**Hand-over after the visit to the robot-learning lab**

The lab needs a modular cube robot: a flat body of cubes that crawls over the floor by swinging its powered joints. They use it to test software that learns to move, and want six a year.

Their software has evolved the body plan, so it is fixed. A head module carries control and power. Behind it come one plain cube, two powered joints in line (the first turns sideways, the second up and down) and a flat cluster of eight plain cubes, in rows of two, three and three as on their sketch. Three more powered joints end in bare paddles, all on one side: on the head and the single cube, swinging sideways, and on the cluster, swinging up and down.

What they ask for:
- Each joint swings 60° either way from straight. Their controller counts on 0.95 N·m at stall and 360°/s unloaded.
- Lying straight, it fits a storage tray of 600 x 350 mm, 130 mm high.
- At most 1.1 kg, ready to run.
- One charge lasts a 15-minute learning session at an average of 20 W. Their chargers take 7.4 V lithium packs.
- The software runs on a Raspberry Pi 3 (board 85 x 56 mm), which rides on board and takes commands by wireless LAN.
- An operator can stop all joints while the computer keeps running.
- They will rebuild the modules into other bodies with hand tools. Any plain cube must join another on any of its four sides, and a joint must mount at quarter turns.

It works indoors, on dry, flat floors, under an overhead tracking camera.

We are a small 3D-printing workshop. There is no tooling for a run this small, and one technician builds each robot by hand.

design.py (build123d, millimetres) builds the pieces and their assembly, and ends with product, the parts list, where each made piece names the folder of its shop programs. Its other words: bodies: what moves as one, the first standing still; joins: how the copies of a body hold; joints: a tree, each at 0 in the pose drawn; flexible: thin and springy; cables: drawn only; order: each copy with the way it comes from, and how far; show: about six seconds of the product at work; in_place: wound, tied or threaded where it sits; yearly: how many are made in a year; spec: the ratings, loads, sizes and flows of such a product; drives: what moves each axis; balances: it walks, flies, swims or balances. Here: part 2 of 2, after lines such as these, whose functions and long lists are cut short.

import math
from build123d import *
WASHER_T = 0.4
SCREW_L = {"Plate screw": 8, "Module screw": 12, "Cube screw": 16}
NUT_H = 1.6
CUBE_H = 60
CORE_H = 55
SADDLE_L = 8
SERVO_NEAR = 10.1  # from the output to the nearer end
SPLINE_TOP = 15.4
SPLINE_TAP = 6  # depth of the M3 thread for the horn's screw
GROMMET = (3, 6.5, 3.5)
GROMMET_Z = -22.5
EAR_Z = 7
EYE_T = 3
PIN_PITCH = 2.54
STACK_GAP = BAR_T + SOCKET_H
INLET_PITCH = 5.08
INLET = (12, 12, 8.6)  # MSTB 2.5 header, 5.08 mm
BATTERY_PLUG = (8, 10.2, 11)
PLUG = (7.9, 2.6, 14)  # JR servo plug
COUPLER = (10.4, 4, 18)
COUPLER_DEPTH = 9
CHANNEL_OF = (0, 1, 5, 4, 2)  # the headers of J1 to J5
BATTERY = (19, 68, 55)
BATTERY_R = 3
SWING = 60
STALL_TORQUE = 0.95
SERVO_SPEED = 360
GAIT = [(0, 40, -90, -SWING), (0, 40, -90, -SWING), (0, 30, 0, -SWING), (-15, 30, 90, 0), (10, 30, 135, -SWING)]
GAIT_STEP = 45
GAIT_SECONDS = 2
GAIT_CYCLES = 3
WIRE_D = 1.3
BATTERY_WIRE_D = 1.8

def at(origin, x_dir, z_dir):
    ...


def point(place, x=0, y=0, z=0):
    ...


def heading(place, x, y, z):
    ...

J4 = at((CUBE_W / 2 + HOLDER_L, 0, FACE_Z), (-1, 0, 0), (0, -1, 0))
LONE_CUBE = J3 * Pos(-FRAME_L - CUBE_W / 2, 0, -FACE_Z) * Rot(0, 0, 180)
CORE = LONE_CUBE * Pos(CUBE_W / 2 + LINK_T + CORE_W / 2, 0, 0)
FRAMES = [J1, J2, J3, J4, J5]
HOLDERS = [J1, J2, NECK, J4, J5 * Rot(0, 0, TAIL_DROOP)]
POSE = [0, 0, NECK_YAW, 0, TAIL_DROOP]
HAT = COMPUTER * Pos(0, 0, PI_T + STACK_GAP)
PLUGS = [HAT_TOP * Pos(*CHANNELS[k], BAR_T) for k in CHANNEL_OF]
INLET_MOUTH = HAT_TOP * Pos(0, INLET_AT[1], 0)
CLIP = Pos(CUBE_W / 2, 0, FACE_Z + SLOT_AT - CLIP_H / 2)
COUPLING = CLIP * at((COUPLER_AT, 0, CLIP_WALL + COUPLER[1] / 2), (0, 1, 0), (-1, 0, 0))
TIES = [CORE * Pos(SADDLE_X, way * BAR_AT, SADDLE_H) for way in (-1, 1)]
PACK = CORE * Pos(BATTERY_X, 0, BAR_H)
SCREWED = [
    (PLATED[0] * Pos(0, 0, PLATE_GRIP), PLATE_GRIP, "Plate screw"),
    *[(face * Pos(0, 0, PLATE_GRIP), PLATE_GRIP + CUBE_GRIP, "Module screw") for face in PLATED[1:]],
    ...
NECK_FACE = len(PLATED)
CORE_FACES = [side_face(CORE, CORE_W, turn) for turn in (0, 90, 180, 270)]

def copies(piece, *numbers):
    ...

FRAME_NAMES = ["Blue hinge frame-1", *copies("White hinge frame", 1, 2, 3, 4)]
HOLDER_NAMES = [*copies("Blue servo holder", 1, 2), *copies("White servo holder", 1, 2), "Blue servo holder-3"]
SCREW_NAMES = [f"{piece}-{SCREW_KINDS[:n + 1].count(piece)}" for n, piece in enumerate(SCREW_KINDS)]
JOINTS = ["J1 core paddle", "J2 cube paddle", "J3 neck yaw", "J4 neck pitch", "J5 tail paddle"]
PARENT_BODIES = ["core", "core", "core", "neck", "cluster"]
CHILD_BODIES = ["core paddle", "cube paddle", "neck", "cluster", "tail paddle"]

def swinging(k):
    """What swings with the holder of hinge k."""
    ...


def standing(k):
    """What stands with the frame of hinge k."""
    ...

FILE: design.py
def screws(f):
    return SCREW_NAMES[4 * f:4 * f + 4]


def nuts(f):
    return copies("Nut", *range(4 * f - 3, 4 * f + 1))


def fasteners(*faces):
    return [name for f in faces for name in screws(f) + nuts(f)]


def put(names, place, way, travel):
    return {"put": names, "from": heading(place, *way), "travel": travel}


def set_nuts(f):
    """Nuts go over the screws' ends from inside; the core's two faces have inserts instead."""
    if f in (0, len(SCREWED) - 1):
        return []
    return [{"put": nuts(f), "path": [heading(SCREWED[f][0], 0, 0, -10), [0, 0, CUBE_H]]}]


def screw_face(f):
    return [put(screws(f), SCREWED[f][0], (0, 0, 1), 18), *set_nuts(f)]


def fit_frame(k, f):
    return [put([FRAME_NAMES[k]], FRAMES[k], (1, 0, 0), 20), *screw_face(f)]


def fit_servo(k):
    return [put([f"Servo case-{k + 1}", f"Servo output-{k + 1}"], HOLDERS[k], (0, 0, 1), 50),
            {"put": swinging(k)[2:4], "path": [heading(HOLDERS[k], *move) for move in ((0, 0, 4), (-0.8, 0, 0), (0, 0, 20))]},
            put(swinging(k)[4:], HOLDERS[k], (0, 0, 1), 30)]


def close_hinge(k, steps):
    """The holder's side is built aside, slid into the fork and dropped into the eye; the horn locks it in."""
    return [{"group": CHILD_BODIES[k], "steps": steps},
            {"put": [f"@{CHILD_BODIES[k]}"], "path": [heading(FRAMES[k], 0, 0, EYE_T + 1), heading(FRAMES[k], 40, 0, 0)]},
            put(standing(k)[2:3], FRAMES[k], (0, 0, 1), 15), put(standing(k)[3:], FRAMES[k], (0, 0, 1), 15)]


def paddle(k):
    return close_hinge(k, [{"put": [HOLDER_NAMES[k]]}, *fit_servo(k)])


def add_cube(link, number):
    """The screws go in by the cube's open top; a straight driver reaches them through the holes of the opposite wall, which gets any screws of its own later."""
    f = NECK_FACE + 1 + link
    return [*({"put": [name], "from": [0, 0, 1], "travel": CUBE_H} for name in (f"Cube-{number}", f"Link plate-{link + 1}")),
            {"put": screws(f), "path": [heading(SCREWED[f][0], 0, 0, 20), [0, 0, CUBE_H]]}, *set_nuts(f)]


def stretch(start, way, end):
    """Body, place, direction and the step from wire to wire at each point. start and end: (body, place, pitch), the wires running along the place's z and lying along its x; way: (body, point) between them."""
    bodies = [start[0], *(body for body, _ in way), end[0]]
    spots = [point(start[1]), *(spot for _, spot in way), point(end[1])]
    runs = [(b - a).normalized() for a, b in zip(spots, spots[1:])]
    along = [heading(start[1], 0, 0, 1), *((a + b).normalized() for a, b in zip(runs, runs[1:])), -heading(end[1], 0, 0, 1)]
    across = [heading(start[1], 1, 0, 0)]
    for a, b in zip(along, along[1:]):
        across.append((across[-1] - (a + b) * (across[-1].dot(b) / (1 + a.dot(b)))).normalized())
    twist = across[-1].get_signed_angle(heading(end[1], 1, 0, 0), along[-1]) / (len(spots) - 1)
    pitches = [start[2], *[min(start[2], end[2])] * len(way), end[2]]
    steps = [v.rotate(Axis((0, 0, 0), t), k * twist) * pitch for k, (v, t, pitch) in enumerate(zip(across, along, pitches))]
    return list(zip(bodies, spots, along, steps))


def lead(colours, d, points):
    """Wires side by side."""
    return [{"d": d, "finish": colour, "through": [[body, spot + step * (n - (len(colours) - 1) / 2), along] for body, spot, along, step in points]}
            for n, colour in enumerate(colours)]


def over(body, place, *spots):
    return [(body, point(place, *spot)) for spot in spots]


def grommet(k):
    return CHILD_BODIES[k], HOLDERS[k] * at((-SERVO_NEAR - GROMMET[0], 0, EAR_Z + GROMMET_Z), (0, 1, 0), (-1, 0, 0)), WIRE_D


def tied(start, k, side, layer, plug):
    """Lead k runs to the lower or upper layer under a tie, and on from there to its plug."""
    under = TIES[side] * at((0, 0, (layer + 0.5) * WIRE_D), (0, 1, 0), (1, 0, 0))
    return (stretch(start, WAYS[k], ("core", under * Pos(0, 0, -SADDLE_L / 2) * Rot(180, 0, 0), WIRE_D))
            + stretch(("core", under * Pos(0, 0, SADDLE_L / 2), WIRE_D), TAILS[k], plug_back("core", plug)))


def plug_back(body, place):
    return body, place * Pos(0, 0, PLUG[2]), PIN_PITCH


SERVO = "hobby servo standard 55 g, metal gears, 0.95 N m at 5 V, 1.7 A stalled"
PI = "single-board computer Raspberry Pi 3 B, 5 V 4 W, with memory card"
HEADER = "servo pin header, 3 poles, 2.54 mm, 3 A"
JR_PLUG = "servo plug JR, 3 poles, keyed, 3 A"
JR_SOCKET = "servo extension socket JR, 3 poles, keyed, 3 A"
INLET_HEADER = "pluggable terminal header, 2 poles, 5.08 mm, angled, 12 A"
INLET_PLUG = "pluggable terminal plug, 2 poles, 5.08 mm, keyed, 12 A"
WHITE, BLUE, GREEN = "#f2eee2 plastic", "#1c2a96 plastic", "#6a8a3c plastic"
SERVO_WIRES = ["#7a3a1a plastic", "#e0601e plastic", "#f0a828 plastic"]  # ground, supply, signal: pins 1 to 3
EXTENSION_WIRES = ["#2ea48c plastic", "#2c50b4 plastic", "#6c3c78 plastic"]  # ground, supply, signal
BATTERY_WIRES = ["black plastic", "#a01818 plastic"]  # ground, plus
FLOOR = Location()

# The way of each lead
WAYS = [
    # J1: a free loop outside the core, in at a tall slot and through the gap in the battery's end rib
    over("core", CORE, (36, 55, 6), (54, 61, 3), (63, 70, 8), (61, 76, 19), (51, 71, 28), (38, 55, 32), (36, 41, 32), (29, 37, 31), (19, 38, 28), (6, 42, 25), (-12, 37, 29), (-30, 36, 38), (-33, 33, 47)),
    # J2: through its frame's slot and the single cube
    over("core", LONE_CUBE, (20, 47, 17), (31, 53, 27), (28, 49, 38), (19, 40, 34), (18, 31, 30), (21, 19, 25), (32, 13, 19)),
    # J3: over its servo and down the near side
    over("neck", FLOOR, (170, 7, 16), (160, 18, 23), (140, 18, 43), (131, 2, 55), (134, -13, 51), (136, -17, 39), (143, -21, 29))
    + over("core", LONE_CUBE, (-49, -24, 20), (-32, -18, 25), (6, -16, 18), (30, -12, 17)),
    # J4: over the middle plates and down the near side; a bight in the single cube feeds both neck joints
    over("neck", FLOOR, (95, 15, 40), (99, 12, 54), (110, 8, 64), (119, 0, 55), (128, -11, 50), (135, -21, 45), (148, -22, 39))
    + over("core", LONE_CUBE, (-49, -22, 32), (-32, -18, 32), (4, -14, 26), (10, -16, 29), (14, -18, 42), (22, -16, 45), (31, -14, 35), (34, -14, 23)),
    # J5: an arch, then the lower slot and three cubes to the extension
    over("cluster", FLOOR, (17, 180, 42), (15, 185, 54), (5, 181, 60), (-1, 178, 48), (0, 178, 22), (0, 168, 12), (0, 134, 11), (0, 100, 11), (0, 67, 11), (0, 33, 13), (-4, 10, 26), (-2, 1, 42)),
    # Extension: a bow over the neck feeds the pitch joint; then in at the far slot, and a bight in the single cube feeds the yaw joint
    over("cluster", FLOOR, (58, 3, 46), (72, 2, 49))
    + over("neck", FLOOR, (96, -14, 59), (120, -27, 68), (138, -22, 67), (146, -1, 63))
    + over("core", LONE_CUBE, (-58, 17, 51), (-46, 20, 39), (-32, 18, 35), (-13, 17, 34), (-6, 12, 20), (-1, 2, 12), (6, -3, 22), (11, 1, 36), (22, 8, 33), (31, 11, 23)),
    # Battery: a loop over the boards
    over("core", CORE, (20, 25, 73), (14, 28, 85), (12, 41, 97), (7, 45, 107), (-2, 38, 114), (-9, 26, 111)),
]
TAILS = {  # slack between the ties and the plugs
    1: over("core", CORE, (-20, 16, 22), (-24, 21, 32), (-33, 24, 38), (-34, 23, 46)),
    2: over("core", CORE, (-19, -13, 22), (-22, -12, 34), (-30, -13, 45), (-33, -15, 57), (-36, -7, 62), (-34, 0, 58)),
    3: over("core", CORE, (-21, -16, 22), (-24, -17, 33), (-32, -8, 39), (-32, 1, 46)),
    5: over("core", CORE, (-22, 13, 23), (-26, 11, 36), (-29, 10, 48), (-25, 10, 61), (-29, 13, 70), (-39, 17, 67), (-38, 16, 55)),
}

product = {
    "name": "Modular cube crawler",
    "yearly": 6,
    "pieces": {
        "Core": {"folder": "core", "material": "PLA", "finish": WHITE},
        "Cube": {"folder": "cube", "material": "PLA", "finish": WHITE},
        "Link plate": {"folder": "link_plate", "material": "PLA", "finish": WHITE},
        "White hinge frame": {"folder": "hinge_frame", "material": "PLA", "finish": WHITE},
        "Blue hinge frame": {"folder": "hinge_frame", "material": "PLA", "finish": BLUE},
        "White servo holder": {"folder": "servo_holder", "material": "PLA", "finish": WHITE},
        "Blue servo holder": {"folder": "servo_holder", "material": "PLA", "finish": BLUE},
        "Coupling clip": {"folder": "coupling_clip", "material": "PLA", "finish": WHITE},
        "Servo board": {"folder": "servo_board", "material": "FR4", "finish": "#3c6428 plastic"},
        "Battery pad": {"folder": "battery_pad", "material": "foam", "finish": "black rubber"},
        "Servo case": {"bought": SERVO, "material": "pa6, glass-filled", "finish": "black plastic", "grams": 53.8},
        "Servo output": {"bought": SERVO, "material": "brass", "finish": "brass", "grams": 1.2,
                         "threads": [{"male": False, "d": 3, "pitch": 0.5, "from": [0, 0, SPLINE_TOP], "to": [0, 0, SPLINE_TOP - SPLINE_TAP]}]},
        "Servo horn": {"bought": "servo horn 25T, single arm 32 mm", "material": "pa6, glass-filled", "finish": "black plastic", "grams": 1.4},
        "Centre screw": {"bought": "ISO7380 M3x6", "finish": "zinc steel"},  # this and the M2.5 screws are bought with a nylon locking patch
        "Horn screw": {"bought": "TAPPING 2.2x8"},
        "Ear screw": {"bought": "TAPPING 2.9x13"},
        "Ear eyelet": {"bought": "servo mounting eyelet, brass, bore 3, sleeve 4.4 x 2.4, flange 6.5", "material": "brass", "finish": "brass", "grams": 0.27},
        **{piece: {"bought": f"socket cap screw M2x{length} with captive washer 6 x 0.4 and locking patch", "material": "steel", "finish": "zinc steel", "grams": round(0.23 + 0.02 * length, 2),
                   "threads": [{"male": True, "d": 2, "pitch": 0.4, "from": [0, 0, 0], "to": [0, 0, WASHER_T - length]}]} for piece, length in SCREW_L.items()},
        "Insert": {"bought": "INSERT M2x3"},
        "Nut": {"bought": "hexagon nut M2 with washer 6 x 0.4", "material": "steel", "finish": "zinc steel", "grams": 0.21,
                "threads": [{"male": False, "d": 2, "pitch": 0.4, "from": [0, 0, -WASHER_T], "to": [0, 0, -WASHER_T - NUT_H]}]},
        "Cable tie": {"bought": "cable tie 2.5 x 100, nylon, 80 N", "material": "pa66", "finish": "natural white nylon", "grams": 0.1, "flexible": True},
        "Board screw": {"bought": "ISO7380 M2.5x6", "finish": "zinc steel"},
        "Bulkhead screw": {"bought": "ISO7380 M2.5x10", "finish": "zinc steel"},
        "Standoff": {"bought": "hexagon standoff M2.5 x 11, female-female, 5 across flats, blackened brass", "material": "brass", "finish": "black paint", "grams": 1.5,
                     "threads": [{"male": False, "d": 2.5, "pitch": 0.45, "from": [0, 0, 0], "to": [0, 0, STACK_GAP]}]},
        "Computer board": {"bought": PI, "material": "FR4", "finish": "#2c5a2c plastic", "grams": 17},
        "Computer ports": {"bought": PI, "material": "steel", "finish": "nickel", "grams": 19},
        "Computer chips": {"bought": PI, "material": "pbt, glass-filled", "finish": "black plastic", "grams": 5},
        "Computer pins": {"bought": PI, "material": "brass", "finish": "gold", "grams": 1},
        "Stacking socket": {"bought": "40-way HAT stacking socket, 2.54 mm, 3 A a contact", "material": "pbt, glass-filled", "finish": "black plastic", "grams": 1.7},
        "Servo header": {"bought": HEADER, "material": "pbt, glass-filled", "finish": "black plastic", "grams": 0.06},
        "Header pins": {"bought": HEADER, "material": "brass", "finish": "gold", "grams": 0.12},
        "Servo plug": {"bought": JR_PLUG, "material": "pa6", "finish": "black plastic", "grams": 0.2},
        "Plug contacts": {"bought": JR_PLUG, "material": "phosphor bronze", "finish": "gold", "grams": 0.3},
        "Extension socket": {"bought": JR_SOCKET, "material": "pa6", "finish": "black plastic", "grams": 0.6},
        "Extension pins": {"bought": JR_SOCKET, "material": "brass", "finish": "gold", "grams": 0.3},
        "Stop switch": {"bought": "slide switch, 1 pole, 2 positions, angled, 3 pins 2.54 mm, 0.3 A", "material": "pbt, glass-filled", "finish": "black plastic", "grams": 0.7},
        "Battery header": {"bought": INLET_HEADER, "material": "pa6", "finish": GREEN, "grams": 0.8},
        "Battery pin": {"bought": INLET_HEADER, "material": "brass", "finish": "nickel", "grams": 0.12},
        "Battery plug": {"bought": INLET_PLUG, "material": "pa6", "finish": GREEN, "grams": 1.3},
        "Battery contact": {"bought": INLET_PLUG, "material": "brass", "finish": "nickel", "grams": 1},
        "Battery": {"bought": "lithium battery pack 2S 7.4 V 3 Ah, 10 A, with protection board and thermistor", "material": "pvc", "finish": "#2a6fc0 plastic", "grams": 120},
    },
    "bodies": {
        "core": ["Core-1"],
        "core paddle": swinging(0),
        "cube paddle": swinging(1),
        "neck": swinging(2) + standing(3) + fasteners(NECK_FACE),
        "cluster": swinging(3) + standing(4) + copies("Cube", *range(1, 9)) + copies("Link plate", *range(1, 8)) + fasteners(3, 4, *range(6, 13))
        + ["Servo plug-6", "Plug contacts-6", "Extension socket-1", "Extension pins-1", "Coupling clip-1"],
        "tail paddle": swinging(4),
    },
    "joins": [
        *[[name, "Servo board-1", "solder"] for name in ["Stacking socket-1", "Stop switch-1", *copies("Battery pin", 1, 2), *copies("Header pins", *range(1, 7))]],
        *[[name, "Computer board-1", "solder"] for name in ("Computer ports-1", "Computer chips-1", "Computer pins-1")],
        *[[f"Plug contacts-{n + 1}", f"Header pins-{k + 1}", "press"] for n, k in enumerate(CHANNEL_OF)],
        ["Plug contacts-6", "Extension pins-1", "press"],
        *[[f"Battery contact-{n}", f"Battery pin-{n}", "press"] for n in (1, 2)],
        *[[insert, "Core-1", "press"] for insert in copies("Insert", *range(1, 17))],  # melted in
        *[[eyelet, f"Servo case-{k + 1}", "press"] for k in range(5) for eyelet in swinging(k)[2:4]],
        ["Coupling clip-1", HOLDER_NAMES[3], "snap"],
        *[[tie, "Core-1", "tie"] for tie in copies("Cable tie", 1, 2)],
        ["Battery pad-1", "Core-1", "glue"],  # by its adhesive back
        ["Battery-1", "Core-1", "rests"],  # between four ribs and the pad, whose friction keeps it down; a thumb through the open floor pushes it out
    ],
    # Each hinge swings 60 degrees each way from straight. The controller keeps the links apart, at any pitch of the neck:
    # toward the paddles J3 turns 35 degrees, and one more for each 4 that J2 is turned toward the core; J1 passes 25 degrees toward J2 only while J2 is straight or turned away from it.
    "joints": [{"name": name, "type": "hinge", "on": on, "moves": moves, "at": point(place), "axis": heading(place, 0, 0, 1), "range": [-SWING - angle, SWING - angle]}
               for name, on, moves, place, angle in zip(JOINTS, PARENT_BODIES, CHILD_BODIES, FRAMES, POSE)],
    "drives": [{"joint": name, "by": [f"Servo case-{k + 1}", f"Servo output-{k + 1}"], "rated": round(STALL_TORQUE / 3, 2), "peak": STALL_TORQUE, "speed": SERVO_SPEED, "brake": False}
               for k, name in enumerate(JOINTS)],
    # Battery 7.4 V, 10 A: red and black pair to the keyed battery plug, which is the main switch; then the 10 A fuse and four step-down converters. It stays in the core and is charged through that plug.
    # Three servo rails, 5 V, 5 A each, with two headers each: 3.4 A at most, at 1.7 A for a stalled servo.
    # Paddle rail: J1 and J2 on channels 0 and 1. Tail rail: J5 on channel 2, by way of the extension; channel 3 is spare. Neck rail: J4 and J3 on channels 4 and 5.
    # Logic rail 5.1 V, always on, behind a 2.5 A fuse and an ideal diode: the computer, through its 40-pin header, and a 3.3 V regulator for the PCA9685 pulse driver and the INA3221 monitor on its I2C bus.
    # Each servo's driver and potentiometer are inside its case; its lead carries pulse, supply and ground. There are no brakes.
    # The slide switch, in series with GPIO 17, enables the three servo rails: either stops every drive and leaves the computer running. GPIO 27 mutes the pulses; a reset does both.
    # The monitor reads each servo rail's current and the battery's voltage: the computer cuts the rails after a second of stall, and shuts down at 6.6 V.
    # The servo headers are open and don't key their plugs; the supply is the middle pin, so a plug that is turned round does no harm.
    # Two ties in the core take the pull off the plugs, as a free loop does for J1, and a clip in J4's plate holds the extension's coupling together. The surplus of J1's and J2's leads is left out
    "cables": [
        *lead(SERVO_WIRES, WIRE_D, stretch(grommet(0), WAYS[0], plug_back("core", PLUGS[0]))),
        *[wire for k, side, layer in ((1, 1, 0), (2, 0, 0), (3, 0, 1)) for wire in lead(SERVO_WIRES, WIRE_D, tied(grommet(k), k, side, layer, PLUGS[k]))],
        *lead(SERVO_WIRES, WIRE_D, stretch(grommet(4), WAYS[4], plug_back("cluster", COUPLING))),
        *lead(EXTENSION_WIRES, WIRE_D, tied(("cluster", COUPLING * Pos(0, 0, COUPLER_DEPTH - COUPLER[2]) * Rot(180, 0, 0), PIN_PITCH), 5, 1, 1, PLUGS[4])),
        *lead(BATTERY_WIRES, BATTERY_WIRE_D, stretch(("core", PACK * at((0, BATTERY[1] / 2 - 2 * BATTERY_R, BATTERY[2]), (0, 1, 0), (0, 0, 1)), BATTERY_WIRE_D), WAYS[6],
                                                     ("core", INLET_MOUTH * at((1 - BATTERY_PLUG[0], 0, INLET[2] / 2), (0, 1, 0), (-1, 0, 0)), INLET_PITCH))),
    ],
    "order": [
        {"put": ["Core-1"]},
        *[put(copies("Insert", *range(4 * k + 1, 4 * k + 5)), face, (0, 0, 1), 10) for k, face in enumerate(CORE_FACES)],
        *add_cube(7, 9),
        *[step for k in range(3) for step in fit_frame(k, k)],
        *paddle(0), *paddle(1),
        *close_hinge(2, [{"put": [HOLDER_NAMES[2]]}, *fit_frame(3, NECK_FACE), *fit_servo(2)]),
        *close_hinge(3, [{"put": ["Cube-1"]}, *[step for k in (0, 1, 4, 2, 3, 5, 6) for step in add_cube(k, k + 2)],
                         put([HOLDER_NAMES[3]], J4, (-1, 0, 0), 20), *screw_face(3), *fit_servo(3), *fit_frame(4, 4)]),
        *paddle(4),
        {"group": "servo board", "steps": [{"put": ["Servo board-1"]}, put(["Stacking socket-1"], HAT, (0, 0, -1), 10),
                                           put(["Stop switch-1"], HAT, (0, 0, 1), 10),
                                           put(["Battery header-1", *copies("Battery pin", 1, 2)], HAT, (0, 0, 1), 10),
                                           *[put([f"Servo header-{n}", f"Header pins-{n}"], HAT, (0, 0, 1), 10) for n in range(1, 7)],
                                           put(copies("Standoff", 1, 2, 3, 4), HAT, (0, 0, -1), 10), put(copies("Board screw", 1, 2, 3, 4), HAT, (0, 0, 1), 10)]},
        {"group": "boards", "steps": [{"put": ["Computer board-1", "Computer ports-1", "Computer chips-1", "Computer pins-1"]}, put(["@servo board"], HAT, (0, 0, 1), 25),
                                      put(copies("Board screw", 5, 6), HAT, (0, 0, -1), 10)]},
        {"put": ["@boards"], "from": [0, 0, 1], "travel": CORE_H},
        put(copies("Bulkhead screw", 1, 2), HAT, (0, 0, -1), 14),
        {"put": ["Battery pad-1"], "path": [heading(CORE, 3, 0, 0), [0, 0, CORE_H]]},
        {"put": ["Battery-1"], "from": [0, 0, 1], "travel": CORE_H},
        *[{"put": [f"Servo plug-{n}", f"Plug contacts-{n}"], "path": [heading(HAT, 0, 0, 8), [0, 0, CORE_H]]} for n in range(1, 6)],
        {"group": "coupling", "steps": [{"put": ["Extension socket-1", "Extension pins-1"]}, put(["Servo plug-6", "Plug contacts-6"], COUPLING, (0, 0, 1), 15),
                                        put(["Coupling clip-1"], CLIP, (0, 0, -1), 10)]},
        {"put": ["@coupling"], "path": [[-20, 0, 0], [0, 0, 20]]},
        {"put": copies("Cable tie", 1, 2), "in_place": "tied"},
        {"put": ["Battery plug-1", *copies("Battery contact", 1, 2)], "from": [0, 0, 1], "travel": 15},
    ],
    "show": [{"move": {name: max(lowest, round(middle + swing * math.sin(math.radians(GAIT_STEP * k + phase)))) for name, (middle, swing, phase, lowest) in zip(JOINTS, GAIT)},
              "seconds": GAIT_SECONDS * GAIT_STEP / 360, "steady": True}
             for k in range(1, GAIT_CYCLES * 360 // GAIT_STEP)] + [{"move": dict.fromkeys(JOINTS, 0), "seconds": 0.6}],
    "balances": True,
    "spec": {"grams": 980, "volts": 7.4, "watts": 20, "run_hours": 0.25,
             "loads": [{"joint": name, "newton_metres": STALL_TORQUE} for name in JOINTS]},
}
